Subject: Cassette platform for our 150 mm indexers

Hello,

We run wafer indexers for 150 mm wafers and repair them ourselves. We need about 300 new cassette platforms a year. The platform rides on the indexer's lift. Its tilting cradle takes the cassette with the wafers on edge and turns it 90 degrees, so that they lie flat for the handler. Technicians should be able to change anything that wears or fails singly, with hand tools.

The cassette is open, holds 25 wafers, stands up to 150 mm tall ; please allow for 3.2 kg full, 0.3 kg empty. It stands on a 6.35 mm cross bar and the ends of its side walls, all in one plane; the walls lie 76 to 83 mm from the middle. The wafers' centres are over the bar. Its rear feet need a gap of 106 mm, and its flanks rise from them at 50 degrees. The bar's middle must settle within 0.5 mm overall, fore-and-aft and sideways. The machine must know if the cassette sits 2 mm high, or if a wafer has slid out 5 mm.

The lift bracket has two 5 mm pins, 84 mm apart. Behind their line are an M6 thread (5 mm, central) and two M5 clearance holes (10 mm, 36 mm apart); a third is central, 20 mm ahead. Our tilt crank pivots 19 mm above the bracket face and 27 mm behind the pins, and gives 5 N m. Its two forks, 167 mm apart with 38.5 mm between jaws, hold the cradle 177 mm from the pivot and release it as the lift sinks. After that, a 10 N push there must not open it. Operators may lean there with 100 N when it is open.

With the cradle upright, please stay within 250 mm square, 260 mm above the platform's top face, and 3 kg. Supply is 24 V DC, 2 W. This is a clean room: no open grease, as little rubbing as possible, and the cassette must be earthed.

Regards

---

I start with the loads. I count a full cassette as 32 N. I take its centre in the middle of the cradle, 82.5 mm along from the pivot and 95 mm above it when the cradle lies open. Lying, it needs 32 N × 0.0825 m = 2.6 N m. The cradle itself, which I estimate at 0.9 kg with its centre 95 mm out, adds 0.8 N m. Upright, the cassette pulls the other way with 32 N × 0.095 m = 3.0 N m. So the load passes over the pivot on the way, and the forks must hold the cradle in both directions. The crank's 5 N m is enough. The lean is the hard case: 100 N × 0.177 m = 17.7 N m, or 21.1 N m with the full cradle's own 3.4.

**Who holds the cassette when it is level**

The simple layout leaves the cassette in the cradle and makes the cradle accurate. It loses on position. A welded cradle in two hinge blocks needs some end play, and 0.3 mm a side is already 0.6 mm in all, against the 0.5 mm allowed. So the cradle only carries and turns the cassette, then hands it to a seat fixed on the plate.

Both have to share the wall ends, which are only 7 mm wide. The cradle's legs take the inner 2.5 mm, from 76 to 78.5 mm off the middle. Two seat rails take the outer 3 mm, from 80 to 83 mm. That leaves 1.5 mm between leg and rail. The rails and the floor of a slot for the cross bar lie in one plane, 5 mm above the plate. The closed legs are 3 mm thick and stop 1.5 mm under that plane, so the cassette stands clear of them.

The slot is 6.6 mm wide, which gives 0.25 mm of play. Its mouth opens to 10 mm with 30-degree flanks. The cradle brings the bar down 1 mm behind the slot's middle, and the flank then draws the cassette forward off the cradle's slopes. Sideways, a shoulder on each rail leaves 0.3 mm in all, with a lead-in that catches 2.3 mm a side. I allow the cradle to stray 1.7 mm.

**The hinge and keeping it shut**

Ball bearings would suit a shaft, but this hinge swings only 90 degrees on two stubs that are never quite in line. I use 7.92 mm stubs in dry polymer bushes of 8 mm bore. Four nylon-tipped M6 screws are the stops, two for each end of travel, 33 mm from the hinge. The lean on a full cradle puts 21.1 / 0.033 / 2 = 320 N on each of its two stops, or up to (17.7 + 1.7) / 0.033 = 590 N on one if it comes at a corner. They are adjustable, so both sides can be made to touch together.

Once the forks have gone, weight alone holds the cradle with about 0.24 N m, or 1.4 N at the fork points. A sleeve would brush it open. A latch would need a release, and it rubs. I put a 10 mm pot magnet under each leg, 105 mm from the hinge. Counting 10 N each, not the rated 13 N, they add 2 × 10 × 0.105 = 2.1 N m, and it then takes 13 N to open. This decides the legs' steel: 430, which is magnetic, welded to a 304 cradle.

In the forks, fixed pins would scrape as the lift sinks. I fit 38 mm acetal rollers, each on two 625 bearings, to be ordered with shields. The guards' lower edges rise 2 mm toward them, so that the treads stand proud.

**Seeing a high cassette and a loose wafer**

A switch on the cradle would say nothing about the cassette. Two plungers therefore stand 3 mm proud of the slot's floor, 52 mm apart, each working a small lever switch under the plate. The switches are in series, so either end of the bar standing high opens the loop. A plunger pushes back with about 0.3 N from its spring and 0.08 N from the lever, 0.8 N for the pair, against 2.9 N of empty cassette. Trip points scatter by 0.8 mm and the pieces by 0.3 mm, so the brackets are slotted for 1.2 mm both ways. Where a lever bottoms early, a sprung pin in the plunger takes the rest of the stroke; with two such switches I estimate 1.3 N for the pair.

For the wafers, a sensor per slot means 25 of them. One through-beam along the open front covers all. A 10 mm tube at the plate's front corner carries the emitter above and the receiver below, on arms that slide and swing before they are clamped. The upper lens stands 160 mm above the seat, clear of a 150 mm cassette.

A seated wafer's edge lies 175 mm from the plate's rear edge, and the floor of the plate's notch lies at 178 mm. With the arms swung in by 10.5 degrees, the 3.5 mm beam reaches from 175.9 to 179.4 mm. The notch's floor masks its near part, and a wafer that has slid 4.4 mm covers the rest. The platform ships with the arms at 6 degrees and the receiver's nose in the notch. At installation the lower arm must go down 10 mm before both are swung in.

**Making 300 a year**

This volume pays for no casting or press tools. Plate, strip, hinge blocks and arms are milled from 6061, and the rails from conductive acetal. Cradle sides, cross member and guards are 1.5 mm 304, laser-cut, bent and polished. Stubs, axles and rollers are turned. An 8 mm steel plate would weigh about 2.5 kg by itself, so the plate is aluminium. Its 8 mm leave 1 mm either side of the 6 mm counterbore for the screw in its edge, which pinches the tube. Under each leg a 4 mm pocket takes the magnet.

The emitter's 5 mm cable runs down inside the tube. Both sensors end in one six-way plug, and the seating loop in a three-way connector whose third way earths the plate. A slack loop of flexible lead bonds the cradle to the right hinge block. The rails drain the cassette through their screws.

The plate is built up first: dowels, closed stops, rails, magnets, plungers, strip, switches. The cradle is welded and polished, the hinge blocks are slid onto its stubs, and the whole is screwed down from below. Guards, rollers, tube, arms and wiring follow. Two cable ties hold the cradle shut for transport.

For service, a roller comes off with one M3 screw. A plunger lies under the strip's four screws. For a bush, the guards come off, then the cradle with its blocks. From a blind seat it could only be changed with its block, so the 10 mm seats go right through: a drift pushes the old bush out from behind, and a screw with two washers draws the new one in. The inner block screws keep 6 mm of thread.

**Against the brief**

- Bracket, pivot line and forks: met, with pin holes 84 mm apart, the pivot 8 + 11 = 19 mm above the bracket and 32 − 5 = 27 mm behind the pins, rollers 177 mm out and 167 mm apart, and 0.5 mm between roller and jaws. Both pin holes are round: unless the buyer confirms that one pin is a diamond pin, one hole must become a slot.
- Cassette's feet and flanks: drawn at 2 × 53 = 106 mm and 50 degrees. The weldment's tolerance must still be set so that the gap never comes out smaller.
- Bar within 0.5 mm: met at its middle for a cassette of nominal size, 0.25 and 0.3 mm. The play over the 64 mm strip still lets the cassette turn, by 0.3 mm at a wafer's front edge. A cassette more than 0.3 mm over width wouldn't seat, so I need the cassette's tolerances before the rails are final.
- Cassette 2 mm high: to be tested. The switches are set to trip at 0.9 mm, and I expect the loop to open by 1.7 mm.
- Wafer out by 5 mm: 4.4 mm on paper; to be proved on each unit at the top, middle and bottom slots.
- Crank torque: met, about 3.5 N m loaded, and 2 × 13 × 0.105 + 0.24 = 3.0 N m to draw the legs off the magnets at their full rating. The stiffer cradle and the damper must share the 1.5 N m that is left.
- 10 N push: 13 N by calculation; the magnets' pull on 430 is to be tested.
- 100 N lean: missed on a full cradle, by calculation. I estimate 180 MPa in the weldment from the lean alone, so 180 × 21.1 / 17.7 = 215 MPa in all, against a yield of 205. That is with both sides sharing; at one corner, a side can carry 19.4 N m instead of 10.6, which makes up to 215 × 19.4 / 10.6 = 393 MPa. Before release, heavier sheet or gussets must bring this under 205 / 1.5 = 137 MPa, at some cost in mass; the lean is then to be tested at one corner, with an eye on the stop's nylon tip. Its 4 mm face would bear 590 / 12.6 = 47 MPa, about where damp nylon yields, so a broader tip is needed too.
- Size: met, 213 × 223 mm in 250 square, and 234 mm of 260 high over the cable loop.
- Mass: met, estimated at 2.0 to 2.3 kg as drawn; the stiffening and the damper must keep within the other 0.7 kg.
- Supply: met for the platform's own draw, (2 × 35 + 10) mA × 24 V = 1.9 W of the 2 W. Whatever the indexer connects to the receiver's output, up to 100 mA, comes on top.
- Clean running and earthing: bearings to be shielded, bushes dry; particles and resistance to be tested.
- Single repairs with hand tools: met for rollers (complete with their bearings), bushes, plungers and magnets. Missed for sensors, switches and wiring, which need crimping, extraction or soldering tools. Before release, spring terminals must take the sensors' cores, the plate's earth lead and the leads of ready-wired switches. Where they sit, how they join the two switches in series and how the leads then run have still to be worked out.

Four weak spots remain. The legs reach only 2.5 mm under the cassette's walls, so I want a real cassette to check against. A push of 50 N on a leg's very tip may make it yield locally near the welds, so the stiffening must take in the legs' roots. Nothing senses the closed cradle; I have yet to ask the buyer whether the indexer needs that signal. And opened by hand past about 16 degrees, the cradle falls to its open stops. Fingers can be caught there, so before release the hinge needs a sealed damper, with no more drag than the crank can spare. How much drag slows the fall enough, and how the damper couples to the cradle, have still to be worked out. The model doesn't have any of the changes due before release yet: it still lacks the stiffer cradle, the broader stop tips, the spring terminals with the ready-wired switches, and this damper.

design.py (build123d, millimetres) builds the pieces and their assembly, and ends with product, the parts list, where each made piece names the folder of its shop programs. Its other words: bodies: what moves as one, the first standing still; joins: how the copies of a body hold; joints: a tree, each at 0 in the pose drawn; after: joints that move first; holds_by: the pair that keeps a setting, or hand, or load; loose: taken away before the rest moves; lifted: off the floor for this move; flexible: thin and springy; stops: copies that meet at the end of a range; followers: pushed along until they touch; springs: their two ends; cables: drawn only; order: each copy with the way it comes from, and how far; show: about six seconds of the product at work; comes_out: pulls right out; part_of: the larger machine; in_place: wound, tied or threaded where it sits; carries: the load of its use; yearly: how many are made in a year; spec: the ratings, loads, sizes and flows of such a product; turn: leaves its place by turning; tools: tool points with their payload. Part 1 of 2:

FILE: design.py
"""Cassette platform of a wafer indexer: plate, tilting cradle, wafer slide-out beam and seating switches.

Sizes are given in the plate's frame, with the cradle closed: x runs along the tube from the cassette face
toward the underside, y across the plate, z from the rear edge toward the notch.
"""
from math import asin, atan2, cos, degrees, hypot, radians, sin, tan

from build123d import *


pitch = {1.6: 0.35, 2: 0.4, 2.5: 0.45, 3: 0.5, 4: 0.7, 5: 0.8, 6: 1}
clear = {2: 2.2, 2.5: 2.9, 3: 3.4, 4: 4.5, 6: 6.6}
cap_head = {2: (3.8, 1.5), 2.5: (4.5, 2), 3: (5.5, 2.5)}  # ISO 4762: across, key
button_head = {2.5: (4.7, 1.4, 1.5), 3: (5.7, 1.65, 2)}  # ISO 7380: across, high, key
sunk_head = {3: (6.72, 2), 4: (8.96, 2.5)}  # ISO 10642: across, key
lead_in, edge_break, pocket_r = 0.4, 0.3, 5.5
dowel_d, dowel_l, dowel_proud = 3, 10, 3.5  # ISO 2338 m6
dowel_tight, dowel_slip, dowel_core = 2.98, 3.02, 2.8  # pressed into the plate, a slip fit in what they locate
dowel_deep, dowel_drill_deep = 4.5, 5
dowel_slot_w, dowel_slot_l = 3.05, 4  # in the strip and the blocks the second dowel only clocks, in a slot that points at the first

# Plate
plate_w, plate_h, plate_t, plate_r = 210, 210, 8, 1
notch_w, notch_z, notch_r = 52, 178, 3.5
spare_hole, spare_d = (88, 178), 10
host_screws = [(-18, 22), (18, 22), (0, 52)]  # M5, for the bracket of the host's lift, which has the levelling screws
host_pins, host_pin_d = [(-42, 32), (42, 32)], 5  # H7, for that bracket's round pin and diamond pin

# Sensor tube, and the plate's pinch clamp on it
tube_d, tube_wall, tube_from, tube_to = 10, 1, -200, 98
tube_y, tube_z, tube_bore = -93.5, 202, 10.03
pinch_z, pinch_slot_z, pinch_slot_w = 193, 186, 2.5
pinch_head_d, pinch_head_deep, pinch_thread_deep, pinch_drill_deep = 6, 3, 21.5, 24
grommet_d, grommet_l = 8.4, 15  # squeezed 12% between the bore and the cable

# Seat, for a SEMI E1 cassette of 150 mm wafers: at its H end the cross bar, 6.35 wide, lies in one plane with the ends of
# the side walls. That plane rests on the slot's floor and on two rails, under the walls' outer part; the cradle's legs take their inner part.
cassette_in_y, cassette_out_y = 76, 83  # the walls' ends, from the middle
seat_h = 5

# Seat strip; the cradle brings the cross bar down 1 mm behind the slot's middle, and the lead-in draws the cassette off the slopes
strip_w, strip_t, strip_r, strip_bevel = 64, 9, 2, 1
hbar_z, hbar_w = 100, 6.6
hbar_deep, hbar_lead_deep, hbar_lead_angle = strip_t - seat_h, 3, 30
hbar_mouth = hbar_w + 2 * hbar_lead_deep * tan(radians(hbar_lead_angle))
opening_z, opening_d = 27, 18
head_sunk = 0.4
strip_screw_z = (7, notch_z - 7)
strip_screws, strip_dowels = [(y, z) for y in (-21, 21) for z in strip_screw_z], [(0, z) for z in strip_screw_z]
hollow_z, hollow_w, hollow_l, hollow_deep, host_relief_d = (66, 137), 54, 52, 7, 7  # in the strip's back

# Seat rails. Their shoulders centre the cassette at its cross bar, where its width is truest; the lead-ins catch 2.3 a side, and the cradle strays 1.7
rail_land, rail_w, rail_l, rail_r, rail_screw_pitch = 3, 11, 90, 2, 72
side_play, shoulder_l, shoulder_h, shoulder_lead_deep = 0.3, 30, 10, 4  # the play is that of both sides together
rail_dowel_x, rail_dowel_pitch = 1.5, 20
rail_in_y = cassette_out_y - rail_land
rail_y = rail_in_y + rail_w / 2
shoulder_x = cassette_out_y + side_play / 2 - rail_y
shoulder_mouth_x = shoulder_x + shoulder_lead_deep * tan(radians(hbar_lead_angle))
rail_screws, rail_dowels = ([(s * (rail_y + x), hbar_z + k * apart / 2) for s in (-1, 1) for k in (-1, 1)]
                            for x, apart in ((0, rail_screw_pitch), (rail_dowel_x, rail_dowel_pitch)))

# Transport ties: two cable ties, head to tail round plate and legs, hold the cradle shut until the unit is fitted
tie_z, tie_w, tie_t, tie_head_w, tie_head_h, tie_head_wall, tie_gap = 120, 3.6, 1.1, 6, 4.5, 2.2, 0.05
tie_off = plate_w + 15  # drawn off so far, a tie is clear of the plate and of the cradle's sweep

# Tilt hinge: stubs in dry-running flanged bushes (8 x 10 x 6), which bear the weldment's misalignment
hinge_x, hinge_z, tilt = -11, 5, 90
ajar = 2
bush_bore, bush_d, bush_l, bush_flange_d, bush_flange_t = 8, 10, 6, 15, 1
bush_oversize, bush_free_bore = 0.08, 8.12  # as sold; pressed into an H7 seat, the bore closes to 8 E10
pivot_d, pivot_l, pivot_flange_d, pivot_flange_t, pivot_play = 7.92, 7, 14, 1.5, 0.3
block_w, block_r, block_top, block_top_l = 30, 9, 26, 10
block_screw_at, block_dowel_at = [(12.5, 7), (24, 18)], [(4, 10), (24, 6)]  # from the bush's side and the plate's rear edge
block_thread_deep, block_drill_deep = 9.5, 11.5

# Stops: nylon-tipped set screws, in the plate (closed) and in each block's horn (open), meet the legs' feet
stop_reach, stop_d, stop_l, stop_tip_d, stop_tip_l, stop_key = 33, 6, 6, 4, 2, 3
horn_w, horn_h, horn_gap = 12, 9, 1.5

# Catch: closed, each leg lies on a pot magnet. At 10 N each on the legs' steel they add 2.1 N m to the 0.2 of the cradle's weight,
# which is 13 N at the rollers. The host's crank draws the legs off them before they reach the cassette.
magnet_d, magnet_h, magnet_z = 10, 4.5, 110

# Bonding lead across the right hinge, under the slope: from a stud in the cradle's wall to a screw in the block's horn, both as (x, z).
# The block's lug points away from the slope, so that the loop swings down with the cradle, and is as slack open as closed.
bond_stud, bond_stud_l, bond_screw, bond_thread_deep, bond_drill_deep = (-30, 16), 6, (-27, 5), 8, 9.5
bond_lug_turn, bond_loop = 65, [(-53, 57, 21), (-70, 72, 23)]

# Cradle
sheet_t, bend_r = 1.5, 1.5
outer_r = bend_r + sheet_t
wall_y, wall_low, wall_top = 53, -10, 23
slope, slope_rise = 50, 26
slope_l = slope_rise / sin(radians(slope))
lip_from_y, lip_y, lip_z, lip_r = wall_y + slope_rise / tan(radians(slope)), 90.5, wall_top + slope_rise, 10
wall_setback, lip_setback = (outer_r * tan(radians(bend / 2)) for bend in (90 - slope, slope))
side_end = -197
leg_t, leg_drop = 3, 1.5  # closed, the legs lie leg_drop under the seat, and the cassette stands clear of them
side_start = leg_drop - seat_h
leg_back = side_start + leg_t
leg_land = 2.5  # so far the legs reach under the cassette's walls, from the lip to their tips
leg_in_y, leg_out_y, leg_taper_z, leg_tip_z, leg_tip_r = wall_y, cassette_in_y + leg_land, 120, 158, 2
leg_foot_low, leg_foot_z, leg_foot_y, leg_toe_y, leg_root_r = 16, 31, lip_y - 3, wall_y + 3, 5  # the foot is welded to wall, slope and lip
leg_room_z, leg_room_w, leg_room_l, leg_room_deep = 108, 28, 112, leg_back + magnet_h  # under each leg
leg_room_y = rail_in_y - leg_room_w / 2
magnets = [(s * leg_room_y, magnet_z) for s in (-1, 1)]
boss_r, heel_x = side_start - hinge_x, -19  # the wall's heel clears the plate's rear edge
hem_from, hem_to, hem_low, relief_w, relief_deep = -141, -32, 38, 1.5, 1
hem_y = lip_y - outer_r
relief_y, relief_r = hem_y - relief_deep - relief_w / 2, 0.7
corner_r = 3
cross_x, cross_top, ramp, ramp_l = -187, 22.5, 40, 17
guard_from, guard_to, guard_low, guard_r, guard_gap = -147, -17, -11, 3, 0.5
guard_rise, guard_level = 2, 15  # the edge rises toward the rollers, whose treads stand proud of it
guard_top, guard_y, guard_in_y = lip_z - sheet_t - guard_gap, lip_y + sheet_t, 56
guard_screw_x, guard_screw_z, guard_screw_pitch = -86.5, 43, 99
guard_screws = [(guard_screw_x + k * guard_screw_pitch / 2, guard_screw_z) for k in (-1, 1)]
nut_bar_end, nut_bar_w, nut_bar_t, nut_bar_r = 4, 6, 3, 1
guard_slope_gap, guard_corner_r = 3.5, 6

# Rollers, on 625 bearings (5 x 16 x 5)
bearing_bore, bearing_d, bearing_w = 5, 16, 5
roller_d, roller_w, roller_r, roller_x, roller_y = 38, 12.7, 3.5, -188, 90
roller_z = guard_low + roller_d / 2
roller_hole, roller_web, roller_seat_d = 9, roller_w - 2 * bearing_w, 15.92
hub_d, hub_l = 22, 3  # holds the circlip
circlip_groove_d, circlip_groove_w, circlip_t, circlip_w, circlip_lug = 16.8, 1.1, 1, 2, 3.8  # DIN 472 for a bore of 16
axle_d, axle_neck_d, axle_neck_l, spigot_d, spigot_hole = 12, 8, 4.5, 5.9, 6
journal_d, axle_thread_deep, axle_drill_deep = 4.99, 7.5, 9.5
axle_journal_l = 2 * bearing_w - 0.5  # short of the narrowest pair of rings (ISO 492: 9.76), so that the screw clamps them
axle_y = wall_y + sheet_t
axle_l = roller_y - roller_web - 2 * bearing_w - axle_y
block_y = axle_y + pivot_flange_t + pivot_play + bush_flange_t
block_screws, block_dowels = ([(s * (block_y + y), z) for s in (-1, 1) for y, z in places] for places in (block_screw_at, block_dowel_at))
dowels = strip_dowels + block_dowels + rail_dowels
horn_y, stop_y = block_y + block_w - horn_w, block_y + block_w - horn_w / 2
closed_stops, open_stop_x, open_stop_z = [(s * stop_y, hinge_z + stop_reach) for s in (-1, 1)], hinge_x - stop_reach, hinge_z + boss_r
horn_end, horn_top = open_stop_x - horn_w / 2, open_stop_z - horn_gap

# Sensor arms
arm_w, arm_t, arm_l, beam_reach = 16, 3, 105, 94.5
clamp_back, clamp_front, clamp_h, slit_w, clamp_screw_y = 13, 11.5, 15, 0.8, -9
upper_arm_x, lower_arm_x, arm_swing = -190, 25, 6
set_drop, set_swing = 10, 4.5  # set for 150 mm wafers, the receiver stands under the plate and the notch's floor masks the beam's near side

# Through-beam sensors
sensor_front, sensor_back, sensor_w, sensor_t, sensor_pitch = 10, -19, 23, 11.5, 15.2
nose_d, nose_l, lens_w, lens_h, lens_t, lens_rim, cover_t = 15, 13.5, 11, 9.5, 0.8, 1, 2
case_screw_d, case_screw_l, case_head_d, case_head_h = 2, 4, 3.5, 1.2
case_screws = [(s * 9.2, s * 2.5 - sensor_t / 2) for s in (-1, 1)]
beam_l = lower_arm_x - upper_arm_x - 2 * (sensor_front + nose_l + lens_t)
cable_d, cable_y, wire_d, core_d = 5, 4.5, 1.8, 1.4

# Seating plungers and switches. A switch trips at 8.8 +-0.8 from its screws, and the pieces stray 0.3: the bracket's slots reach 1.2 both ways,
# and each switch is set to trip with the cassette 0.9 above its seat. Where a lever bottoms, the plunger's sprung pin takes the rest of the stroke.
plunger_y, plunger_proud, plunger_reserve = 26, 3, 0.1  # the tips stand proud of the slot's floor
plunger_travel, tip_l = plunger_proud + plunger_reserve, seat_h + plunger_proud
tip_bore, collar_bore, spring_bore, stem_bore, spring_floor = 3.5, 7, 4.5, 3, 6.5
tip_d, collar_d, collar_t = 3.3, 6.5, 1
barrel_d, barrel_l, tail_d, tail_l = 2.8, 8, 1.6, 3.5  # the sprung pin's barrel is the plunger's stem, and its tail screws into the collar
tail_thread_deep, tail_drill_deep = 4.5, 5.5
pin_d, pin_l, pin_stroke = 2, 5, 2  # it yields at 0.25 N, three times the lever's force
spring_d, spring_wire, spring_free, spring_coils = 4, 0.2, 7.2, 4  # 0.1 to 0.3 N, so that an empty cassette seats
collar_floor, spring_l = collar_t + plunger_travel, spring_floor - collar_t
switch_x, switch_y, switch_trip, switch_overtravel = 22.3, 18, 8.8, 0.9
stem_end = switch_x - switch_trip + switch_overtravel - plunger_proud
switch_l, switch_top, switch_base, switch_t, switch_pitch = 19.8, 7.3, 2.9, 6.4, 9.5
terminal_l, terminal_pitch = 3.3, 8.1
lever_x, lever_y, lever_l, lever_w, lever_t = -8.3, 7.5, 18, 3.6, 0.3
bracket_w, bracket_r, shelf_l, foot_l, shelf_slot = 20, 1, 19, 29, 2.4
shelf_slot_x = switch_x - plate_t
shelf_z = hbar_z - switch_t / 2
foot_holes = (-12, -22)
bracket_screws = [(s * switch_y, shelf_z + z) for s in (-1, 1) for z in foot_holes]
earth_screw, earth_washer_t, lug_t, lug_end = (-7, 142), 0.4, 0.8, (10, 0, 1.6)
clip_screw, clip_reach, clip_bore, clip_w, clip_t = (-26, 134), 8, 3.8, 8, 1

# Harness
plug_ways, plug_pitch, plug_w, plug_h, plug_at, plug_turn = 6, 5.08, 8, 15, (108, 1), 40
connector_at, connector_way, connector_pitch = (20, -19, 118), (1, -0.25, 0), 3.7
sleeve_d, sleeve_bore, long_sleeve_l, short_sleeve_l = 6.4, 5.1, 52, 30
receiver_sleeve, emitter_sleeve = ((-37, 6, -8.5), (-1, 0.08, -0.36)), ((-41, -15, -6), (0, -1, 0))  # start and heading, from the sensor
plug_sleeves = ((124, -14, 94), (-0.27, 0.05, -1)), ((103, -9, 86), (0.1, 0.15, -1))
ties = [((30, -37, 111), (1, -0.1, 0)), ((16, 15, 110), (0.4, 1, 0)), ((61, 16, 104), (1, 0.4, 0))]
sensor_loop = [(17, -18, 154), (22, -11, 165), (27, 2, 169), (37, 14, 166), (48, 24, 165), (53, 28, 174), (46, 31, 182),
               (35, 33, 179), (22, 34, 168), (16, 32, 151)]
switch_run = [(13, -4, 109), (13, -18, 110), (19, -32, 111)]


def oblong(u, v, long, wide, radius):
    """The corners of a rounded rectangle about (u, v)."""
    return [(u + i * long / 2, v + k * wide / 2, radius) for i, k in ((-1, -1), (1, -1), (1, 1), (-1, 1))]


# Outlines, as corners (u, v) or (u, v, radius)
plate_outline = [(-plate_w / 2, 0, plate_r), (plate_w / 2, 0, plate_r), (plate_w / 2, plate_h, plate_r),
                 (notch_w / 2, plate_h, plate_r), (notch_w / 2, notch_z, notch_r), (-notch_w / 2, notch_z, notch_r),
                 (-notch_w / 2, plate_h, plate_r), (-plate_w / 2, plate_h, plate_r)]
leg_rooms = [oblong(s * leg_room_y, leg_room_z, leg_room_w, leg_room_l, pocket_r) for s in (-1, 1)]
strip_outline = oblong(0, notch_z / 2, strip_w, notch_z, strip_r)
hollows = [oblong(0, z, hollow_w, hollow_l, pocket_r) for z in hollow_z]
host_reliefs = [(y, z) for y, z in host_screws if z < hollow_z[0] - hollow_l / 2]  # the third screw's tip stands in a hollow
rail_outline = oblong(0, 0, rail_w, rail_l, rail_r)
block_low = hinge_z - block_r
boss_outline = [(0, block_low), (0, hinge_z + block_r), (hinge_x - block_r, hinge_z + block_r, block_r - 1), (hinge_x - block_r, block_low, block_r - 1)]
horn_outline = [(0, block_low), (0, block_top), (-block_top_l, block_top, corner_r), (horn_top - block_top - block_top_l, horn_top, 2 * pocket_r),
                (horn_end, horn_top, 1), (horn_end, horn_top - horn_h, corner_r), (hinge_x - block_r, block_low)]
wall_outline = [(side_end, wall_top - wall_setback), (side_end, wall_low, corner_r), (heel_x, wall_low, corner_r), (heel_x, hinge_z - boss_r, 0.8),
                (side_start, hinge_z - boss_r, boss_r), (side_start, wall_top - wall_setback)]
lip_outline = [(side_start, lip_from_y + lip_setback), (side_start, lip_y, corner_r),
               (hem_to + relief_w, lip_y), (hem_to + relief_w, relief_y, relief_r), (hem_to, relief_y, relief_r), (hem_to, hem_y),
               (hem_from, hem_y), (hem_from, relief_y, relief_r), (hem_from - relief_w, relief_y, relief_r), (hem_from - relief_w, lip_y),
               (side_end, lip_y, lip_r), (side_end, lip_from_y + lip_setback)]


def on_slope(y, under):
    """The point at y that lies so far under the upper face of the cradle's slope."""
    return y, wall_top + (y - wall_y) * tan(radians(slope)) - under


guard_cut = [on_slope(guard_in_y, guard_slope_gap), (wall_y + (guard_top + guard_slope_gap - wall_top) / tan(radians(slope)), guard_top)]
guard_wedge = [(guard_to - guard_level, guard_low), (guard_from + guard_level, guard_low + guard_rise), (guard_from, guard_low + guard_rise), (guard_from, guard_low)]
leg_outline = [(leg_in_y, hinge_z, 1), (leg_toe_y, hinge_z, 1), (leg_toe_y, leg_foot_low - 1, corner_r), (leg_toe_y + leg_foot_z - leg_foot_low + 1, leg_foot_z, corner_r),
               (leg_foot_y, leg_foot_z, leg_tip_r), (leg_foot_y, lip_z, 1), (leg_out_y, lip_z, leg_root_r), (leg_out_y, leg_tip_z, leg_tip_r), (leg_in_y, leg_taper_z, corner_r)]
nut_bar_outline, switch_bar_outline = (oblong(0, 0, apart + 2 * nut_bar_end, nut_bar_w, nut_bar_r) for apart in (guard_screw_pitch, switch_pitch))

# The ties' inner faces, as (x, y): each leaves its head at one corner of the plate, and its tail enters the other's head
tie_edge = plate_w / 2 + tie_gap
tie_leg_x = hinge_x + boss_r / cos(radians(ajar)) - (tie_z + tie_w / 2 - hinge_z) * tan(radians(ajar))
tie_span = [(-strip_t - tie_gap, strip_w / 2), (tie_leg_x, leg_out_y), (-seat_h - tie_gap, rail_y + rail_w / 2), (-tie_gap, tie_edge)]
upper_tie_run = [*((x, -y) for x, y in tie_span[::-1]), *tie_span, (plate_t + tie_head_h + 1, tie_edge)]
lower_tie_run = [(plate_t + tie_gap, tie_edge), (plate_t + tie_gap, -tie_edge), (-tie_head_h - 1, -tie_edge)]

# The switch lever lies on the sprung pin's rounded end
lever_run, lever_lift = lever_y + plunger_y - switch_y, switch_x + lever_x - stem_end + pin_d / 2
lever_rest, lever_pressed = (degrees(atan2(h, lever_run) - asin((pin_d + lever_t) / 2 / hypot(h, lever_run))) for h in (lever_lift, lever_lift - plunger_travel))

UP, DOWN = (Align.CENTER, Align.CENTER, Align.MIN), (Align.CENTER, Align.CENTER, Align.MAX)


def outline(plane, corners):
    """A sketch on the plane through the corners, rounded where they name a radius."""
    with BuildSketch(plane) as sketch:
        Polygon(*[c[:2] for c in corners], align=None)
        for u, v, radius in (c for c in corners if len(c) == 3):
            fillet(sketch.vertices().sort_by_distance((u, v, 0))[0], radius)
    return sketch.sketch


def across(y):
    """The XZ plane at y, with u = x and v = z."""
    return Plane.XZ.offset(-y)


def dowel_slot(first, second, grow=0):
    """A sketch of the slot about the plane second, pointing at the plane first."""
    with BuildSketch(Plane(second.origin, x_dir=first.origin - second.origin, z_dir=second.z_dir)) as sketch:
        SlotOverall(dowel_slot_l + 2 * grow, dowel_slot_w + 2 * grow)
    return sketch.sketch


def make_plate():
    """Lies in XY, with the cassette face at Z = 0 and the underside up."""
    with BuildPart() as plate:
        extrude(outline(Plane.XY, plate_outline), plate_t, dir=(0, 0, 1))
        with Locations((tube_y, tube_z, plate_t), Plane((tube_y, tube_z, 0), z_dir=(0, 0, -1))):
            CounterSinkHole(tube_bore / 2, tube_bore / 2 + lead_in, plate_t, 90)
        with BuildSketch():
            with Locations(spare_hole):
                Circle(spare_d / 2)
            with Locations((0, opening_z)):
                Circle(clear[6] / 2)  # the host's centre screw
            with Locations(*host_screws):
                Circle(5 / 2)
            with Locations(*host_pins):
                Circle(host_pin_d / 2)
            with Locations(*closed_stops):
                Circle(stop_d / 2)
            with Locations(*strip_screws, *rail_screws, *magnets, *bracket_screws, earth_screw, clip_screw):
                Circle(3 / 2)
            with Locations(*dowels):
                Circle(dowel_tight / 2)
            SlotCenterPoint((tube_y, (tube_z + pinch_slot_z) / 2), (tube_y, pinch_slot_z), pinch_slot_w)
            SlotCenterPoint((-plate_w / 2, pinch_slot_z), (tube_y, pinch_slot_z), pinch_slot_w)
        extrude(amount=plate_t, mode=Mode.SUBTRACT)
        with Locations(Plane((-plate_w / 2, pinch_z, plate_t / 2), z_dir=(-1, 0, 0))):
            CounterBoreHole(clear[3] / 2, pinch_head_d / 2, pinch_head_deep, plate_w / 2 + tube_y)
            Hole(3 / 2, pinch_thread_deep)
            Hole((3 - pitch[3]) / 2, pinch_drill_deep)
        for room in leg_rooms:
            extrude(outline(Plane.XY, room), leg_room_deep, dir=(0, 0, 1), mode=Mode.SUBTRACT)
        with Locations(*[(y, z, plate_t) for y, z in block_screws]):
            CounterSinkHole(clear[4] / 2, sunk_head[4][0] / 2, plate_t, 90)
        with Locations(*[(y, z, plate_t) for y, z in host_pins]):
            CounterSinkHole(host_pin_d / 2, host_pin_d / 2 + lead_in, plate_t, 90)
        with Locations(*[Plane((y, z, 0), z_dir=(0, 0, -1)) for y, z in dowels]):
            CounterSinkHole(dowel_tight / 2, dowel_tight / 2 + edge_break, plate_t, 90)
        with Locations(*[Plane((s * plunger_y, hbar_z, 0), z_dir=(0, 0, -1)) for s in (-1, 1)]):
            CounterBoreHole(stem_bore / 2, spring_bore / 2, spring_floor, plate_t)
            Hole(collar_bore / 2, collar_floor)
            CounterSinkHole(stem_bore / 2, collar_bore / 2 + lead_in, plate_t, 90)
    return plate.part


def make_seat_strip():
    """Lies in XY, with the seating face up."""
    with BuildPart() as strip:
        extrude(outline(Plane.XY, strip_outline), strip_t, dir=(0, 0, 1))
        chamfer(strip.faces().sort_by(Axis.Z)[-1].edges(), strip_bevel)
        half = [(hbar_w / 2, seat_h), (hbar_w / 2, strip_t - hbar_lead_deep), (hbar_mouth / 2, strip_t)]
        slot = [(hbar_z + v, z) for v, z in half] + [(hbar_z - v, z) for v, z in half[::-1]]
        extrude(outline(Plane.YZ, slot), strip_w, both=True, mode=Mode.SUBTRACT)
        for hollow in hollows:
            extrude(outline(Plane.XY, hollow), hollow_deep, dir=(0, 0, 1), mode=Mode.SUBTRACT)
        with Locations(*[Plane((y, z, 0), z_dir=(0, 0, -1)) for y, z in host_reliefs]):
            Hole(host_relief_d / 2, hollow_deep)
        locates, clocks = (Plane((y, z, 0), z_dir=(0, 0, -1)) for y, z in strip_dowels)
        with Locations(locates):
            CounterSinkHole(dowel_slip / 2, dowel_slip / 2 + edge_break, dowel_deep, 90)
            Hole(dowel_core / 2, dowel_drill_deep)
        extrude(dowel_slot(locates, clocks), -dowel_deep, mode=Mode.SUBTRACT)
        extrude(dowel_slot(locates, clocks, edge_break), -edge_break, taper=45, mode=Mode.SUBTRACT)
        with Locations(*[Plane((s * plunger_y, hbar_z, 0), z_dir=(0, 0, -1)) for s in (-1, 1)]):
            CounterSinkHole(tip_bore / 2, tip_bore / 2 + lead_in, strip_t, 90)
        with Locations((0, opening_z, strip_t)):
            CounterSinkHole(opening_d / 2, opening_d / 2 + lead_in, strip_t, 90)
        with Locations(*[(y, z, strip_t) for y, z in strip_screws]):
            CounterSinkHole(clear[3] / 2, sunk_head[3][0] / 2 + head_sunk, strip_t, 90)
    return strip.part


def make_seat_rail():
    """Lies in XY, with the seating face up and the cassette toward -X. It carries and guides the end of one side wall"""
    with BuildPart() as rail:
        extrude(outline(Plane.XY, rail_outline), seat_h, dir=(0, 0, 1))
        shoulder = [(shoulder_x, seat_h), (rail_w / 2, seat_h), (rail_w / 2, shoulder_h), (shoulder_mouth_x, shoulder_h), (shoulder_x, shoulder_h - shoulder_lead_deep)]
        extrude(outline(Plane.XZ, shoulder), shoulder_l / 2, both=True)
        with Locations((0, 0, seat_h)), GridLocations(0, rail_screw_pitch, 1, 2):
            CounterSinkHole(clear[3] / 2, sunk_head[3][0] / 2 + head_sunk, seat_h, 90)
        with Locations(*[Plane((rail_dowel_x, k * rail_dowel_pitch / 2, 0), z_dir=(0, 0, -1)) for k in (-1, 1)]):
            CounterSinkHole(dowel_slip / 2, dowel_slip / 2 + edge_break, dowel_deep, 90)
            Hole(dowel_core / 2, dowel_drill_deep)
    return rail.part


def make_pivot_block(side):
    """side: 1 right, -1 left. The bush's flange bears on y = 0; the horn reaches under the lip and carries the open stop, and on the right the bonding lead"""
    with BuildPart() as block:
        extrude(outline(Plane.XZ, boss_outline), block_w - horn_w, dir=(0, 1, 0))
        extrude(outline(across(block_w), horn_outline), horn_w, dir=(0, -1, 0))
        with Locations(Plane((hinge_x, 0, hinge_z), z_dir=(0, -1, 0))):
            CounterSinkHole(bush_d / 2, bush_d / 2 + lead_in, block_w, 90)  # right through, so that a worn bush can be pushed out
        with Locations(*[Plane((0, y, z), z_dir=(1, 0, 0)) for y, z in block_screw_at]):
            Hole(4 / 2, block_thread_deep)
            Hole((4 - pitch[4]) / 2, block_drill_deep)
        locates, clocks = (Plane((0, y, z), z_dir=(1, 0, 0)) for y, z in block_dowel_at)
        with Locations(locates):
            CounterSinkHole(dowel_slip / 2, dowel_slip / 2 + edge_break, dowel_deep, 90)
            Hole(dowel_core / 2, dowel_drill_deep)
        extrude(dowel_slot(locates, clocks), -dowel_deep, mode=Mode.SUBTRACT)
        extrude(dowel_slot(locates, clocks, edge_break), -edge_break, taper=45, mode=Mode.SUBTRACT)
        with Locations((open_stop_x, stop_y - block_y, horn_top)):
            Hole(stop_d / 2, horn_top - block_low)
        if side > 0:
            with Locations(Plane((bond_screw[0], horn_y - block_y, bond_screw[1]), z_dir=(0, -1, 0))):
                Hole(3 / 2, bond_thread_deep)
                Hole((3 - pitch[3]) / 2, bond_drill_deep)
        else:
            mirror(about=Plane.XZ, mode=Mode.REPLACE)
    return block.part


def make_cradle_side(side):
    """One blank: wall, slope, lip, and the guard's flange."""
    with BuildPart() as part:
        section = [(wall_y, wall_top - outer_r), (wall_y, wall_top, outer_r), (lip_from_y, lip_z, outer_r), (lip_from_y + outer_r, lip_z),
                   (lip_from_y + outer_r, lip_z - sheet_t), (lip_from_y + lip_setback * sheet_t / outer_r, lip_z - sheet_t, bend_r),
                   (wall_y + sheet_t, wall_top - wall_setback * sheet_t / outer_r, bend_r), (wall_y + sheet_t, wall_top - outer_r)]
        extrude(outline(Plane.YZ.offset(side_end), section), side_start - side_end, dir=(1, 0, 0))
        extrude(outline(across(wall_y), wall_outline), sheet_t, dir=(0, 1, 0))
        extrude(outline(Plane.XY.offset(lip_z), lip_outline), sheet_t, dir=(0, 0, -1))
        hem = [(hem_y - 1, lip_z), (lip_y, lip_z, outer_r), (lip_y, hem_low), (lip_y - sheet_t, hem_low),
               (lip_y - sheet_t, lip_z - sheet_t, bend_r), (hem_y - 1, lip_z - sheet_t)]
        extrude(outline(Plane.YZ.offset(hem_from), hem), hem_to - hem_from, dir=(1, 0, 0))
        with BuildSketch(across(wall_y)):
            with Locations((hinge_x, hinge_z), (roller_x, roller_z)):
                Circle(spigot_hole / 2)
            if side > 0:
                with Locations(bond_stud):
                    Circle(3 / 2)
        extrude(amount=-sheet_t, mode=Mode.SUBTRACT)
        with BuildSketch(across(lip_y)):
            with Locations(*guard_screws):
                Circle(clear[2.5] / 2)
        extrude(amount=sheet_t, mode=Mode.SUBTRACT)
        if side < 0:
            mirror(about=Plane.XZ, mode=Mode.REPLACE)
    return part.part


def make_cradle_leg():
    """Lies in XY. It backs the cassette's cross bar and wall until the seat takes them; its foot closes the side's end, and meets both stops."""
    with BuildPart() as leg:
        extrude(outline(Plane.XY, leg_outline), leg_t, dir=(0, 0, 1))
    return leg.part


def make_nut_bar():
    """Takes the guard's screws, behind the flange"""
    with BuildPart() as bar:
        extrude(outline(Plane.XY, nut_bar_outline), nut_bar_t, dir=(0, 0, 1))
        with GridLocations(guard_screw_pitch, 0, 2, 1):
            Hole(2.5 / 2)
    return bar.part


def make_switch_nut_bar():
    """Takes a switch's two screws, under the shelf"""
    with BuildPart() as bar:
        extrude(outline(Plane.XY, switch_bar_outline), nut_bar_t, dir=(0, 0, 1))
        with GridLocations(switch_pitch, 0, 2, 1):
            Hole(2 / 2)
    return bar.part


def make_cross_member():
    """End wall of the cradle, with a ramp that leads the cassette in."""
    a = radians(ramp)
    centre_x, centre_z, half = cross_x + bend_r, cross_top - outer_r, (radians(90) - a) / 2

    def skin(r):
        tip = centre_x + r * sin(a) + ramp_l * cos(a), centre_z + r * cos(a) - ramp_l * sin(a)
        return [(centre_x - r, wall_low), (centre_x - r, centre_z + r / tan(half), r), tip]

    with BuildPart() as member:
        extrude(outline(Plane.XZ, skin(outer_r) + skin(bend_r)[::-1]), wall_y, both=True)
    return member.part


def make_guard(side):
    """Skirt that closes the cradle's flank, from the lip down; on a bench the unit stands on its near end and on the rollers."""
    with BuildPart() as guard:
        plan = [(guard_to, guard_y), (guard_from, guard_y, guard_r + sheet_t), (guard_from, guard_in_y),
                (guard_from + sheet_t, guard_in_y), (guard_from + sheet_t, lip_y, guard_r), (guard_to, lip_y)]
        extrude(outline(Plane.XY.offset(guard_low), plan), guard_top - guard_low, dir=(0, 0, 1))
        fillet(guard.edges().filter_by(Axis.Y).group_by(Axis.X)[-1].sort_by(Axis.Z)[0], guard_corner_r)
        extrude(outline(Plane.YZ.offset(guard_from), [*guard_cut, (guard_in_y, guard_top)]), sheet_t, dir=(1, 0, 0), mode=Mode.SUBTRACT)
        extrude(outline(across(guard_y), guard_wedge), guard_y - guard_in_y, dir=(0, -1, 0), mode=Mode.SUBTRACT)
        with BuildSketch(across(guard_y)):
            with Locations(*guard_screws):
                Circle(clear[2.5] / 2)
        extrude(amount=sheet_t, mode=Mode.SUBTRACT)
        if side < 0:
            mirror(about=Plane.XZ, mode=Mode.REPLACE)
    return guard.part


def spigot():
    """Half section of the end that is welded into the cradle's wall, whose outer face is Z = 0."""
    return [(0, -sheet_t), (spigot_d / 2 - edge_break, -sheet_t), (spigot_d / 2, edge_break - sheet_t), (spigot_d / 2, 0)]


def make_roller_axle():
    """Reaches from the wall to the roller"""
    neck, tip = axle_l - axle_neck_l, axle_l + axle_journal_l
    with BuildPart() as axle:
        section = [*spigot(), (axle_d / 2, 0), (axle_d / 2, neck - (axle_d - axle_neck_d) / 2), (axle_neck_d / 2, neck), (axle_neck_d / 2, axle_l),
                   (journal_d / 2, axle_l), (journal_d / 2, tip - edge_break), (journal_d / 2 - edge_break, tip), (0, tip)]
        revolve(outline(Plane.XZ, section), Axis.Z)
        with Locations((0, 0, tip)):
            Hole(3 / 2, axle_thread_deep)
            Hole((3 - pitch[3]) / 2, axle_drill_deep)
    return axle.part


def make_pivot_stub():
    """Reaches from the wall into the pivot block's bush"""
    tip = pivot_flange_t + pivot_l
    with BuildPart() as stub:
        section = [*spigot(), (pivot_flange_d / 2, 0), (pivot_flange_d / 2, pivot_flange_t), (pivot_d / 2, pivot_flange_t),
                   (pivot_d / 2, tip - lead_in), (pivot_d / 2 - lead_in, tip), (0, tip)]
        revolve(outline(Plane.XZ, section), Axis.Z)
    return stub.part


def make_roller():
    """Z = 0 is the face toward the cradle."""
    with BuildPart() as roller:
        Cylinder(roller_d / 2, roller_w, align=UP)
        fillet(roller.edges().filter_by(GeomType.CIRCLE), roller_r)
        Cylinder(hub_d / 2, hub_l, align=DOWN)
        with Locations(Plane((0, 0, -hub_l), z_dir=(0, 0, -1))):  # bearing seat
            CounterBoreHole(roller_hole / 2, roller_seat_d / 2, hub_l + 2 * bearing_w, hub_l + roller_w)
            CounterSinkHole(roller_hole / 2, roller_seat_d / 2 + lead_in, hub_l + roller_w, 90)
        Cylinder(circlip_groove_d / 2, circlip_groove_w, align=DOWN, mode=Mode.SUBTRACT)
    return roller.part


def make_sensor_tube():
    """Z = 0 is the upper end."""
    with BuildPart() as tube:
        Cylinder(tube_d / 2, tube_to - tube_from, align=UP)
        Hole(tube_d / 2 - tube_wall)
        chamfer(tube.edges().filter_by(GeomType.CIRCLE), edge_break)
    return tube.part


def make_sensor_arm():
    """The tube's axis is X; the arm points along +Y."""
    along = (Align.CENTER, Align.MIN, Align.CENTER)
    with BuildPart() as arm:
        with Locations((0, -clamp_back, 0)):
            Box(arm_w, clamp_back + clamp_front, clamp_h, align=along)
        Box(arm_w, arm_l, arm_t, align=along)
        with Locations(*[Plane((s * arm_w / 2, 0, 0), z_dir=(s, 0, 0)) for s in (-1, 1)]):
            CounterSinkHole(tube_bore / 2, tube_bore / 2 + lead_in, arm_w, 90)
        with Locations((0, -clamp_back, 0)):
            Box(arm_w, clamp_back, slit_w, align=along, mode=Mode.SUBTRACT)
        with Locations((0, clamp_screw_y, 0)):
            Hole(3 / 2, clamp_h)
            Cylinder(clear[3] / 2, clamp_h, align=DOWN, mode=Mode.SUBTRACT)
        with Locations((0, beam_reach, 0)), GridLocations(0, sensor_pitch, 1, 2):
            Hole(2.5 / 2, arm_t)
    return arm.part


def make_plunger():
    """Z = 0 is the collar's upper face, which the spring holds against the strip"""
    tip = tip_d / 2
    with BuildPart() as plunger:
        section = [(0, -tip_l), (tip - lead_in, -tip_l), (tip, lead_in - tip_l), (tip, 0), (collar_d / 2, 0), (collar_d / 2, collar_t), (0, collar_t)]
        revolve(outline(Plane.XZ, section), Axis.Z)
        with Locations((0, 0, collar_t)):
            Hole(tail_d / 2, tail_thread_deep)
            Hole((tail_d - pitch[tail_d]) / 2, tail_drill_deep)
    return plunger.part


def make_ring(outside, bore, high):
    """Springs, washers, grommets and marker sleeves."""
    with BuildPart() as ring:
        Cylinder(outside / 2, high, align=UP)
        Hole(bore / 2)
    return ring.part


def make_plunger_spring():
    return make_ring(spring_d, spring_d - 2 * spring_wire, spring_l)


def make_switch_bracket():
    """X = 0 lies on the plate's underside, Z = 0 is the top of the shelf."""
    with BuildPart() as bracket:
        section = [(0, -foot_l), (sheet_t, -foot_l), (sheet_t, -sheet_t, bend_r), (shelf_l, -sheet_t), (shelf_l, 0), (0, 0, outer_r)]
        extrude(outline(Plane.XZ, section), bracket_w / 2, both=True)
        fillet(bracket.edges().filter_by(Axis.X).group_by(Axis.Z)[0] + bracket.edges().filter_by(Axis.Z).group_by(Axis.X)[-1], bracket_r)
        with BuildSketch(Plane.YZ):
            with Locations(*[(0, z) for z in foot_holes]):
                Circle(clear[3] / 2)
        extrude(amount=sheet_t, mode=Mode.SUBTRACT)
        with BuildSketch():  # a switch of nominal size stands in the slots' middle
            with Locations((shelf_slot_x, 0)), GridLocations(0, switch_pitch, 1, 2):
                SlotCenterToCenter(shelf_slot, clear[2])
        extrude(amount=-sheet_t, mode=Mode.SUBTRACT)
    return bracket.part


# Bought parts


def make_sensor_housing():
    """Z = 0 bears on the arm, the origin lies between the screws, and the nose points along +X."""
    with BuildPart() as sensor:
        with Locations(((sensor_front + sensor_back) / 2, 0, 0)):
            Box(sensor_front - sensor_back, sensor_w, sensor_t, align=DOWN)
        fillet(sensor.edges().filter_by(Axis.X), 0.8)
        with BuildSketch(Plane((sensor_front, 0, -sensor_t / 2), x_dir=(0, 1, 0), z_dir=(1, 0, 0))):
            Circle(nose_d / 2)
            Rectangle(nose_d, sensor_t, mode=Mode.INTERSECT)
        extrude(amount=nose_l)
        chamfer(sensor.faces().sort_by(Axis.X)[-1].edges(), 0.5)
        with GridLocations(0, sensor_pitch, 1, 2):
            Hole(clear[2.5] / 2, sensor_t)
        with BuildSketch(across(sensor_w / 2), across(0.8 - sensor_w / 2)):  # lamp window and gain dial
            with Locations((-1, -sensor_t / 2)):
                RectangleRounded(16, sensor_t - 3, 1)
            with Locations((sensor_back + 4.5, -sensor_t / 2)):
                Circle(3.5)
                Circle(2.5, mode=Mode.SUBTRACT)
        extrude(amount=0.8, mode=Mode.SUBTRACT)
        with BuildSketch(Plane.YZ.offset(sensor_front)):  # pockets beside the nose
            with Locations(*[(-y, z) for y, z in case_screws]):
                RectangleRounded(3, 4, 0.5)
        extrude(amount=-case_head_h, mode=Mode.SUBTRACT)
        with Locations(*[Plane((sensor_front, y, z), z_dir=(1, 0, 0)) for y, z in case_screws]):
            CounterBoreHole(case_screw_d / 2, case_head_d / 2, case_head_h, case_head_h + case_screw_l)
    return sensor.part


def make_case_screw():
    """One of the two in a sensor's front; Z = 0 is the face of its head."""
    with BuildPart() as screw:
        Cylinder(case_head_d / 2, case_head_h, align=DOWN)
        fillet(screw.faces().sort_by(Axis.Z)[-1].edges(), 0.5)
        Cylinder(case_screw_d / 2, case_head_h + case_screw_l, align=DOWN)
        with PolarLocations(0, 2, 0, 180):
            Box(2, 0.5, 0.8, align=DOWN, mode=Mode.SUBTRACT)
    return screw.part


def make_sensor_lens():
    with BuildPart() as lens:
        with BuildSketch(Plane((sensor_front + nose_l, 0, -sensor_t / 2), x_dir=(0, 1, 0), z_dir=(1, 0, 0))):
            RectangleRounded(lens_w, lens_h, 3)
        extrude(amount=lens_t)
        chamfer(lens.faces().sort_by(Axis.X)[-1].edges(), 0.4)
        with BuildSketch(Plane((sensor_front + nose_l + lens_t, 0, -sensor_t / 2), x_dir=(0, 1, 0), z_dir=(1, 0, 0))):
            RectangleRounded(lens_w - 2 * lens_rim, lens_h - 2 * lens_rim, 2)
        extrude(amount=-lens_t / 2, mode=Mode.SUBTRACT)
    return lens.part


def make_sensor_cover():
    with BuildPart() as cover:
        with BuildSketch(Plane((sensor_back, 0, -sensor_t / 2), x_dir=(0, 1, 0), z_dir=(1, 0, 0))):
            RectangleRounded(sensor_w, sensor_t, 0.8)
        extrude(amount=-cover_t)
        with Locations((sensor_back - cover_t, cable_y, -sensor_t / 2)):
            Cylinder(cable_d / 2 + 1, 1.5, rotation=(0, -90, 0), align=UP)
    return cover.part


def make_switch_body():
    """Subminiature switch, 19.8 x 6.4, which trips with its lever switch_trip from the screws; the origin lies between them, the lever toward -X."""
    with BuildPart() as body:
        with Locations(((switch_base - switch_top) / 2, 0, 0)):
            Box(switch_top + switch_base, switch_l, switch_t)
        fillet(body.edges().filter_by(Axis.Z), 0.6)
        with Locations((lever_x, lever_y, 0)):
            with Locations(*[(0, 0, s * (switch_t / 2 - 0.6)) for s in (-1, 1)]):
                Box(2.4, 3, 1.2)
            Cylinder(0.55, switch_t, mode=Mode.SUBTRACT)
        with Locations((-switch_top, lever_y - 5.5, 0)):
            Box(4, 3, 3, mode=Mode.SUBTRACT)
        with Locations((switch_base + terminal_l / 2, 0, 0)), GridLocations(0, terminal_pitch, 1, 3):
            Box(terminal_l, 0.5, 2)
        with GridLocations(0, switch_pitch, 1, 2):
            Hole(2.35 / 2)
    return body.part


def make_switch_lever():
    """The origin is its hinge, and it points along -Y."""
    with BuildPart() as lever:
        Box(lever_t, lever_l, lever_w, align=(Align.CENTER, Align.MAX, Align.CENTER))
        Cylinder(0.5, switch_t)
        with Locations((1.2, -5.5, 0)):
            Box(2.2, 2, 2.4)
    return lever.part


def make_pin_barrel():
    """Fixed part of a sprung pin; Z = 0 is its shoulder, on the plunger's collar"""
    with BuildPart() as barrel:
        Cylinder(barrel_d / 2, barrel_l, align=UP)
        Cylinder(tail_d / 2, tail_l, align=DOWN)
        ends = barrel.faces().sort_by(Axis.Z)
        chamfer(ends[0].edges() + ends[-1].edges(), 0.2)
        with Locations((0, 0, barrel_l)):
            Hole(pin_d / 2 + 0.02, collar_t + barrel_l - stem_end + pin_l + pin_stroke)
    return barrel.part


def make_sprung_pin():
    """Its moving part; Z = 0 is the round end"""
    with BuildPart() as pin:
        with Locations((0, 0, -pin_d / 2)):
            Sphere(pin_d / 2)
            Cylinder(pin_d / 2, pin_l - pin_d / 2, align=DOWN)
    return pin.part


def make_catch_magnet():
    """Z = 0 is the back of its pot"""
    with BuildPart() as magnet:
        Cylinder(magnet_d / 2, magnet_h, align=UP)
        chamfer(magnet.faces().sort_by(Axis.Z)[0].edges(), edge_break)
        with Locations((0, 0, magnet_h)):
            CounterSinkHole(clear[3] / 2, sunk_head[3][0] / 2 + head_sunk, magnet_h, 90)
    return magnet.part


def make_plug():
    """Six-way nylon plug; the wires enter at Z = plug_h."""
    long = plug_ways * plug_pitch + 2
    with BuildPart() as plug:
        with Locations((0, 0, plug_h)):
            Box(long, plug_w, plug_h / 2, align=DOWN)
        Box(long - 2, plug_w - 1, plug_h / 2, align=UP)
        fillet(plug.edges().filter_by(Axis.Z), 1)
        with GridLocations(long + 5, 0, 2, 1):  # latches
            Box(3, plug_w - 2, plug_h - 3, align=UP)
        with Locations((0, 0, plug_h / 2)), GridLocations(long + 1, 0, 2, 1):
            Box(4, plug_w - 3, 3, align=UP)
        with Locations((0, -plug_w / 2, 0)), GridLocations(2 * plug_pitch, 0, 3, 1):  # keys
            Box(plug_pitch, 2, plug_h / 3, align=UP)
        with Locations((0, 0, plug_h), (0, 0, 0)), GridLocations(plug_pitch, 0, plug_ways, 1):
            Hole(2, 4)
    return plug.part


def make_connector():
    """Three-way nylon receptacle; the wires enter at Z = 0."""
    with BuildPart() as connector:
        Box(3 * connector_pitch + 1, 7, 11, align=UP)
        with Locations((0, 0, 11)):
            Box(3 * connector_pitch + 4, 11, 14, align=UP)
        chamfer(connector.edges().filter_by(Axis.Z).filter_by(lambda e: e.center().Y > 0), 1.5)
        chamfer(connector.faces().sort_by(Axis.Z)[-1].edges(), 0.8)
        with BuildSketch(Plane.XY.offset(11)):  # panel ears
            SlotOverall(3 * connector_pitch + 9, 6)
        extrude(amount=3)
        with Locations((0, 0, 25)):
            Box(3 * connector_pitch + 1, 6, 20, mode=Mode.SUBTRACT)
        with GridLocations(connector_pitch, 0, 3, 1):
            Hole(1.3, 4)
    return connector.part


def make_cable_tie():
    """Closed round two wires that run along Z."""
    with BuildPart() as tie:
        with BuildSketch():
            SlotCenterToCenter(wire_d, wire_d + 2.2)
            with Locations((0, wire_d / 2 + 2.3)):
                RectangleRounded(4, 3.6, 1)
            SlotCenterToCenter(wire_d, wire_d + 0.4, mode=Mode.SUBTRACT)
        extrude(amount=1.3, both=True)
    return tie.part


def make_transport_tie(run, side):
    """In the plate's frame, about Z = 0. run: the strap's inner face, from the head on; side: 1 on the underside, -1 on the cassette side."""
    x, y = run[0]
    with BuildPart() as tie:
        with BuildSketch():
            with BuildLine():
                Polyline(*run)
                offset(amount=tie_t, side=Side.LEFT, kind=Kind.INTERSECTION)
            make_face()
        extrude(amount=tie_w / 2, both=True)
        eye = Plane((x, y + side * tie_t / 2, 0), x_dir=(0, 1, 0), z_dir=(side, 0, 0))
        with BuildSketch(eye):
            RectangleRounded(tie_t + 2 * tie_head_wall, tie_head_w, 1)
        extrude(amount=tie_head_h)
        with BuildSketch(eye):
            Rectangle(tie_t, tie_w)
        extrude(amount=tie_head_h, both=True, mode=Mode.SUBTRACT)
    return tie.part


def make_earth_lug():
    with BuildPart() as lug:
        with BuildSketch():
            Circle(3)
            Rectangle(6, 3, align=(Align.MIN, Align.CENTER))
            Circle(1.6, mode=Mode.SUBTRACT)
        extrude(amount=lug_t)
        with Locations(lug_end):
            Cylinder(1.55, 5, rotation=(0, 90, 0), align=DOWN)
    return lug.part


def shank(d, length):
    """Half section of a screw's shank, from under its head to its tip."""
    return [(d / 2, 0.12 * d - length), (0.38 * d, -length), (0, -length)]


def socket_screw(section, key, top, deep):
    with BuildPart() as screw:
        revolve(outline(Plane.XZ, section), Axis.Z)
        with BuildSketch(Plane.XY.offset(top)):
            RegularPolygon(key / 2, 6, major_radius=False)
        extrude(amount=-deep, mode=Mode.SUBTRACT)
    return screw.part


def make_cap_screw(d, length):
    head, key = cap_head[d]
    return socket_screw([(0, d), (0.45 * head, d), (head / 2, 0.9 * d), (head / 2, 0), (d / 2, 0), *shank(d, length)], key, d, 0.55 * d)


def make_button_screw(d, length):
    head, high, key = button_head[d]
    crown = [(0, high), (0.22 * head, high), (0.4 * head, 0.6 * high, d / 2), (head / 2, 0.15 * high), (head / 2, 0)]
    return socket_screw([*crown, (d / 2, 0), *shank(d, length)], key, high, 0.65 * high)


def make_sunk_screw(d, length):
    head, key = sunk_head[d]
    return socket_screw([(0, 0), (head / 2, 0), (d / 2, (d - head) / 2), *shank(d, length)], key, 0, 0.4 * d)


def make_stop_screw():
    """The origin is the face of its nylon tip, which points along -Z."""
    top, c = stop_tip_l + stop_l, pitch[stop_d] / 2
    section = [(0, top), (stop_d / 2 - c, top), (stop_d / 2, top - c), (stop_d / 2, stop_tip_l + c), (stop_d / 2 - c, stop_tip_l),
               (stop_tip_d / 2, stop_tip_l), (stop_tip_d / 2, 0, edge_break), (0, 0)]
    return socket_screw(section, stop_key, top, stop_l / 2)


def make_bond_stud():
    """Z = 0 is its head, flush with the wall's inner face"""
    with BuildPart() as stud:
        Cylinder(3 / 2, bond_stud_l, align=UP)
        chamfer(stud.faces().sort_by(Axis.Z)[-1].edges(), 0.36)
    return stud.part

def make_nut():
    """ISO 4032 M3."""
    with BuildPart() as nut:
        with BuildSketch():
            RegularPolygon(5.5 / 2, 6, major_radius=False)
            Circle(3 / 2, mode=Mode.SUBTRACT)
        extrude(amount=2.4)
    return nut.part


def make_dowel():
    with BuildPart() as dowel:
        Cylinder(dowel_d / 2, dowel_l, align=UP)
        chamfer(dowel.edges().filter_by(GeomType.CIRCLE), edge_break)
    return dowel.part


def make_pivot_bush():
    """Z = 0 is the back of its flange."""
    with BuildPart() as bush:
        Cylinder((bush_d + bush_oversize) / 2, bush_l - bush_flange_t, align=UP)
        Cylinder(bush_flange_d / 2, bush_flange_t, align=DOWN)
        chamfer(bush.faces().sort_by(Axis.Z)[-1].edges(), edge_break)
        with Locations(Plane((0, 0, -bush_flange_t), z_dir=(0, 0, -1))):
            CounterSinkHole(bush_free_bore / 2, bush_free_bore / 2 + edge_break, bush_l, 90)
    return bush.part


def make_circlip():
    with BuildPart() as clip:
        with BuildSketch():
            Circle(circlip_groove_d / 2)
            Circle(circlip_groove_d / 2 - circlip_w, mode=Mode.SUBTRACT)
            with PolarLocations((circlip_groove_d - circlip_lug) / 2 - 0.1, 2, -22, 44, endpoint=True):
                Circle(circlip_lug / 2 - 0.1)
                Circle(0.85, mode=Mode.SUBTRACT)
            Rectangle(circlip_groove_d, 2, align=(Align.MIN, Align.CENTER), mode=Mode.SUBTRACT)
        extrude(amount=circlip_t)
    return clip.part


def make_wire_clip():
    """The origin is the screw's axis, on the plate; the wires run along Y."""
    with BuildPart() as clip:
        with BuildSketch(Plane.XZ):
            with Locations((-clip_w / 2, 0)):
                Rectangle(clip_w / 2 + clip_reach, 2 * clip_t, align=Align.MIN)
            with Locations((clip_reach, clip_bore / 2 + clip_t)):
                Circle(clip_bore / 2 + clip_t)
                Circle(clip_bore / 2, mode=Mode.SUBTRACT)
        extrude(amount=clip_w / 2, both=True)
        Hole(clear[3] / 2)
    return clip.part


def make_bearing_inner():
    with BuildPart() as ring:
        Cylinder(8.5 / 2, bearing_w, align=UP)
        Hole(bearing_bore / 2)
        chamfer(ring.edges().filter_by(GeomType.CIRCLE).group_by(SortBy.RADIUS)[0], edge_break)
    return ring.part


def make_bearing_outer():
    with BuildPart() as ring:
        Cylinder(bearing_d / 2, bearing_w, align=UP)
        chamfer(ring.edges().filter_by(GeomType.CIRCLE), edge_break)
        Hole(9.1 / 2)
    return ring.part


X, Y, Z = Vector(1, 0, 0), Vector(0, 1, 0), Vector(0, 0, 1)
CRADLE = Pos(0, 0, -guard_low)
PLATE = CRADLE * Pos(hinge_x, 0, hinge_z) * Rot(0, ajar, 0) * Pos(-hinge_x, 0, -hinge_z)
UPPER_ARM, LOWER_ARM = (PLATE * Pos(x, tube_y, tube_z) * Rot(-arm_swing, 0, 0) for x in (upper_arm_x, lower_arm_x))
EMITTER = UPPER_ARM * Pos(0, beam_reach, -arm_t / 2)
RECEIVER = LOWER_ARM * Pos(0, beam_reach, -arm_t / 2) * Rot(0, 0, 180)
SIDES = (-1, 1)
SWITCHES = [PLATE * Pos(switch_x, s * switch_y, hbar_z) * Rot(90 + 90 * s, 0, 0) for s in SIDES]
PLUG = Pos(*plug_at, 0) * Rot(0, 0, plug_turn)
CONNECTOR = PLATE * Plane(connector_at, x_dir=Z, z_dir=connector_way).location
LUG = PLATE * Plane((plate_t + earth_washer_t, *earth_screw), x_dir=-Z, z_dir=X).location
CRADLE_LUG = CRADLE * Plane((bond_stud[0], axle_y + earth_washer_t, bond_stud[1]), x_dir=-X, z_dir=Y).location
BLOCK_LUG = PLATE * Plane((bond_screw[0], horn_y - earth_washer_t, bond_screw[1]), x_dir=-X, z_dir=-Y).location * Rot(0, 0, bond_lug_turn)
CLIP = PLATE * Plane((plate_t, *clip_screw), x_dir=Y, z_dir=X).location
TIES = [PLATE * Plane(point, x_dir=Z, z_dir=heading).location for point, heading in ties]


def put(frame, point, axis):
    """The place at that point of the frame, with Z along the axis."""
    return frame * Plane(point, z_dir=axis).location


def spot(frame, *point):
    return list((frame * Pos(*point)).position)


def way(frame, direction):
    return list(((frame * Pos(direction)).position - frame.position).normalized())


def lead(d, finish, *stations):
    """A cable through stations (body, frame, point) or (body, frame, point, heading)."""
    points = [Vector(spot(s[1], *s[2])) for s in stations]
    chords = [(b - a).normalized() for a, b in zip(points, points[1:])]
    headings = [(a + b).normalized() for a, b in zip([chords[0], *chords], [*chords, chords[-1]])]
    return {"d": d, "finish": finish, "through": [[s[0], list(p), way(s[1], s[3]) if len(s) > 3 else list(h)] for s, p, h in zip(stations, points, headings)]}


def hung(*points, shift=(0, 0, 0)):
    """Stations in the air under the plate."""
    return [("platform", PLATE * Pos(shift), p) for p in points]


def sleeved(body, frame, place, length):
    """The stations at both ends of a marker sleeve."""
    return [(body, put(frame, *place), (0, 0, z), Z) for z in (0, length)]


def tied(k, strand, heading):
    return "platform", TIES[k], (strand * wire_d / 2, 0, 0), heading * Z


def clipped(strand, heading):
    return [("platform", CLIP, (clip_reach + strand * wire_d / 2, s * heading * clip_w / 2, clip_bore / 2 + clip_t), heading * Y) for s in SIDES]


def terminal(k, n, heading):
    """n: 1 common, 0 normally open, -1 normally closed."""
    return "platform", SWITCHES[k], (switch_base + terminal_l, n * terminal_pitch, 0), heading * X


def contact(n, heading):
    return "platform", CONNECTOR, (n * connector_pitch, 0, 4), heading * Z


def cores(jacket_end, ways):
    """The stripped cores, from the end of a cable's jacket into their ways of the plug."""
    return [lead(core_d, "white plastic", ("platform", PLUG, jacket_end), ("platform", PLUG, ((n - (plug_ways + 1) / 2) * plug_pitch, 0, plug_h - 4), -Z)) for n in ways]


def copies(name, *numbers):
    return [f"{name}-{n}" for n in numbers]


def sensor_parts(name):
    return [f"{name}-1", f"{name} lens-1", f"{name} cover-1", *copies(f"{name} case screw", 1, 2)]


if __name__ == "__main__":
    arm, axle, roller, plunger, spring, bracket = make_sensor_arm(), make_roller_axle(), make_roller(), make_plunger(), make_plunger_spring(), make_switch_bracket()
    housing, lens, cover, switch, lever = make_sensor_housing(), make_sensor_lens(), make_sensor_cover(), make_switch_body(), make_switch_lever()
    leg, nut_bar, switch_bar, stub, rail = make_cradle_leg(), make_nut_bar(), make_switch_nut_bar(), make_pivot_stub(), make_seat_rail()
    inner, outer, circlip, tie = make_bearing_inner(), make_bearing_outer(), make_circlip(), make_cable_tie()
    bush, dowel, stop_screw = make_pivot_bush(), make_dowel(), make_stop_screw()
    m2x12, m25x14, m3x14, m3x16 = (make_cap_screw(*size) for size in ((2, 12), (2.5, 14), (3, 14), (3, 16)))
    guard_screw, axle_screw, bracket_screw = (make_button_screw(*size) for size in ((2.5, 6), (3, 6), (3, 8)))
    magnet_screw, rail_screw, strip_screw, block_screw = (make_sunk_screw(*size) for size in ((3, 8), (3, 12), (3, 16), (4, 16)))
    barrel, pin, magnet, lug, case_screw = make_pin_barrel(), make_sprung_pin(), make_catch_magnet(), make_earth_lug(), make_case_screw()
    washer_m3, earth_washer, grommet = make_ring(7, 3.2, 0.5), make_ring(6, 3.2, earth_washer_t), make_ring(grommet_d, cable_d, grommet_l)
    long_sleeve, short_sleeve = (make_ring(sleeve_d, sleeve_bore, length) for length in (long_sleeve_l, short_sleeve_l))
    pivots, axles = ([put(CRADLE, (x, s * axle_y, z), s * Y) for s in SIDES] for x, z in ((hinge_x, hinge_z), (roller_x, roller_z)))
    journals = [place * Pos(0, 0, axle_l + k * bearing_w) for place in axles for k in (0, 1)]
    journal_ends = [place * Pos(0, 0, axle_l + 2 * bearing_w) for place in axles]
    plungers = [put(PLATE, (0, s * plunger_y, hbar_z), X) for s in SIDES]
    shelf_holes = [PLATE * Pos(switch_x, s * switch_y + k * switch_pitch / 2, shelf_z) for s in SIDES for k in SIDES]
    assembly = Compound(children=[
        PLATE * Plane.YZ.location * make_plate(),  # Plate-1
        PLATE * Plane((0, 0, 0), x_dir=-Y, z_dir=-X).location * make_seat_strip(),  # Seat strip-1
        *[put(PLATE, (head_sunk - strip_t, y, z), -X) * strip_screw for y, z in strip_screws],  # Strip screw
        *[PLATE * Plane((0, s * rail_y, hbar_z), x_dir=s * Y, z_dir=-X).location * rail for s in SIDES],  # Seat rail
        *[put(PLATE, (head_sunk - seat_h, y, z), -X) * rail_screw for y, z in rail_screws],  # Rail screw
        *[put(PLATE, (-dowel_proud, y, z), X) * dowel for y, z in dowels],  # Dowel
        *[put(PLATE, (leg_room_deep, y, z), -X) * magnet for y, z in magnets],  # Catch magnet
        *[put(PLATE, (leg_back + head_sunk, y, z), -X) * magnet_screw for y, z in magnets],  # Magnet screw
        PLATE * Pos(0, -block_y, 0) * make_pivot_block(-1),  # Pivot block left-1
        PLATE * Pos(0, block_y, 0) * make_pivot_block(1),  # Pivot block right-1
        *[put(PLATE, (plate_t, y, z), X) * block_screw for y, z in block_screws],  # Block screw
        *[put(PLATE, (hinge_x, s * block_y, hinge_z), s * Y) * bush for s in SIDES],  # Pivot bush
        *[put(PLATE, (leg_back, y, z), X) * stop_screw for y, z in closed_stops],  # Stop screw
        *[put(PLATE, (open_stop_x, s * stop_y, open_stop_z), -Z) * stop_screw for s in SIDES],  # Stop screw
        *[place * outer for place in journals],  # Bearing outer ring
        *[place * inner for place in journals],  # Bearing inner ring
        *[place * stub for place in pivots],  # Pivot stub
        CRADLE * make_cradle_side(-1),  # Cradle side left-1
        CRADLE * make_cradle_side(1),  # Cradle side right-1
        *[CRADLE * Plane((leg_back - (1 + s) * leg_t / 2, 0, 0), x_dir=s * Y, z_dir=s * X).location * leg for s in SIDES],  # Cradle leg
        *[CRADLE * Plane((guard_screw_x, s * (lip_y - sheet_t), guard_screw_z), x_dir=X, z_dir=-s * Y).location * nut_bar for s in SIDES],  # Nut bar
        CRADLE * make_cross_member(),  # Cross member-1
        CRADLE * make_guard(-1),  # Guard left-1
        CRADLE * make_guard(1),  # Guard right-1
        *[put(CRADLE, (x, s * guard_y, z), s * Y) * guard_screw for s in SIDES for x, z in guard_screws],  # Guard screw
        *[place * axle for place in axles],  # Roller axle
        *[place * Pos(0, 0, roller_y - roller_w - axle_y) * roller for place in axles],  # Roller
        *[place * Pos(0, 0, axle_l - circlip_t) * circlip for place in axles],  # Circlip
        *[place * washer_m3 for place in journal_ends],  # Axle washer
        *[place * Pos(0, 0, 0.5) * axle_screw for place in journal_ends],  # Axle screw
        put(PLATE, (tube_from, tube_y, tube_z), X) * make_sensor_tube(),  # Sensor tube-1
        *[put(PLATE, (x, tube_y, tube_z), X) * grommet for x in (tube_from, tube_to - grommet_l)],  # Grommet
        put(PLATE, (plate_t / 2, pinch_head_deep - plate_w / 2, pinch_z), -Y) * m3x16,  # Pinch screw-1
        *[place * arm for place in (UPPER_ARM, LOWER_ARM)],  # Sensor arm
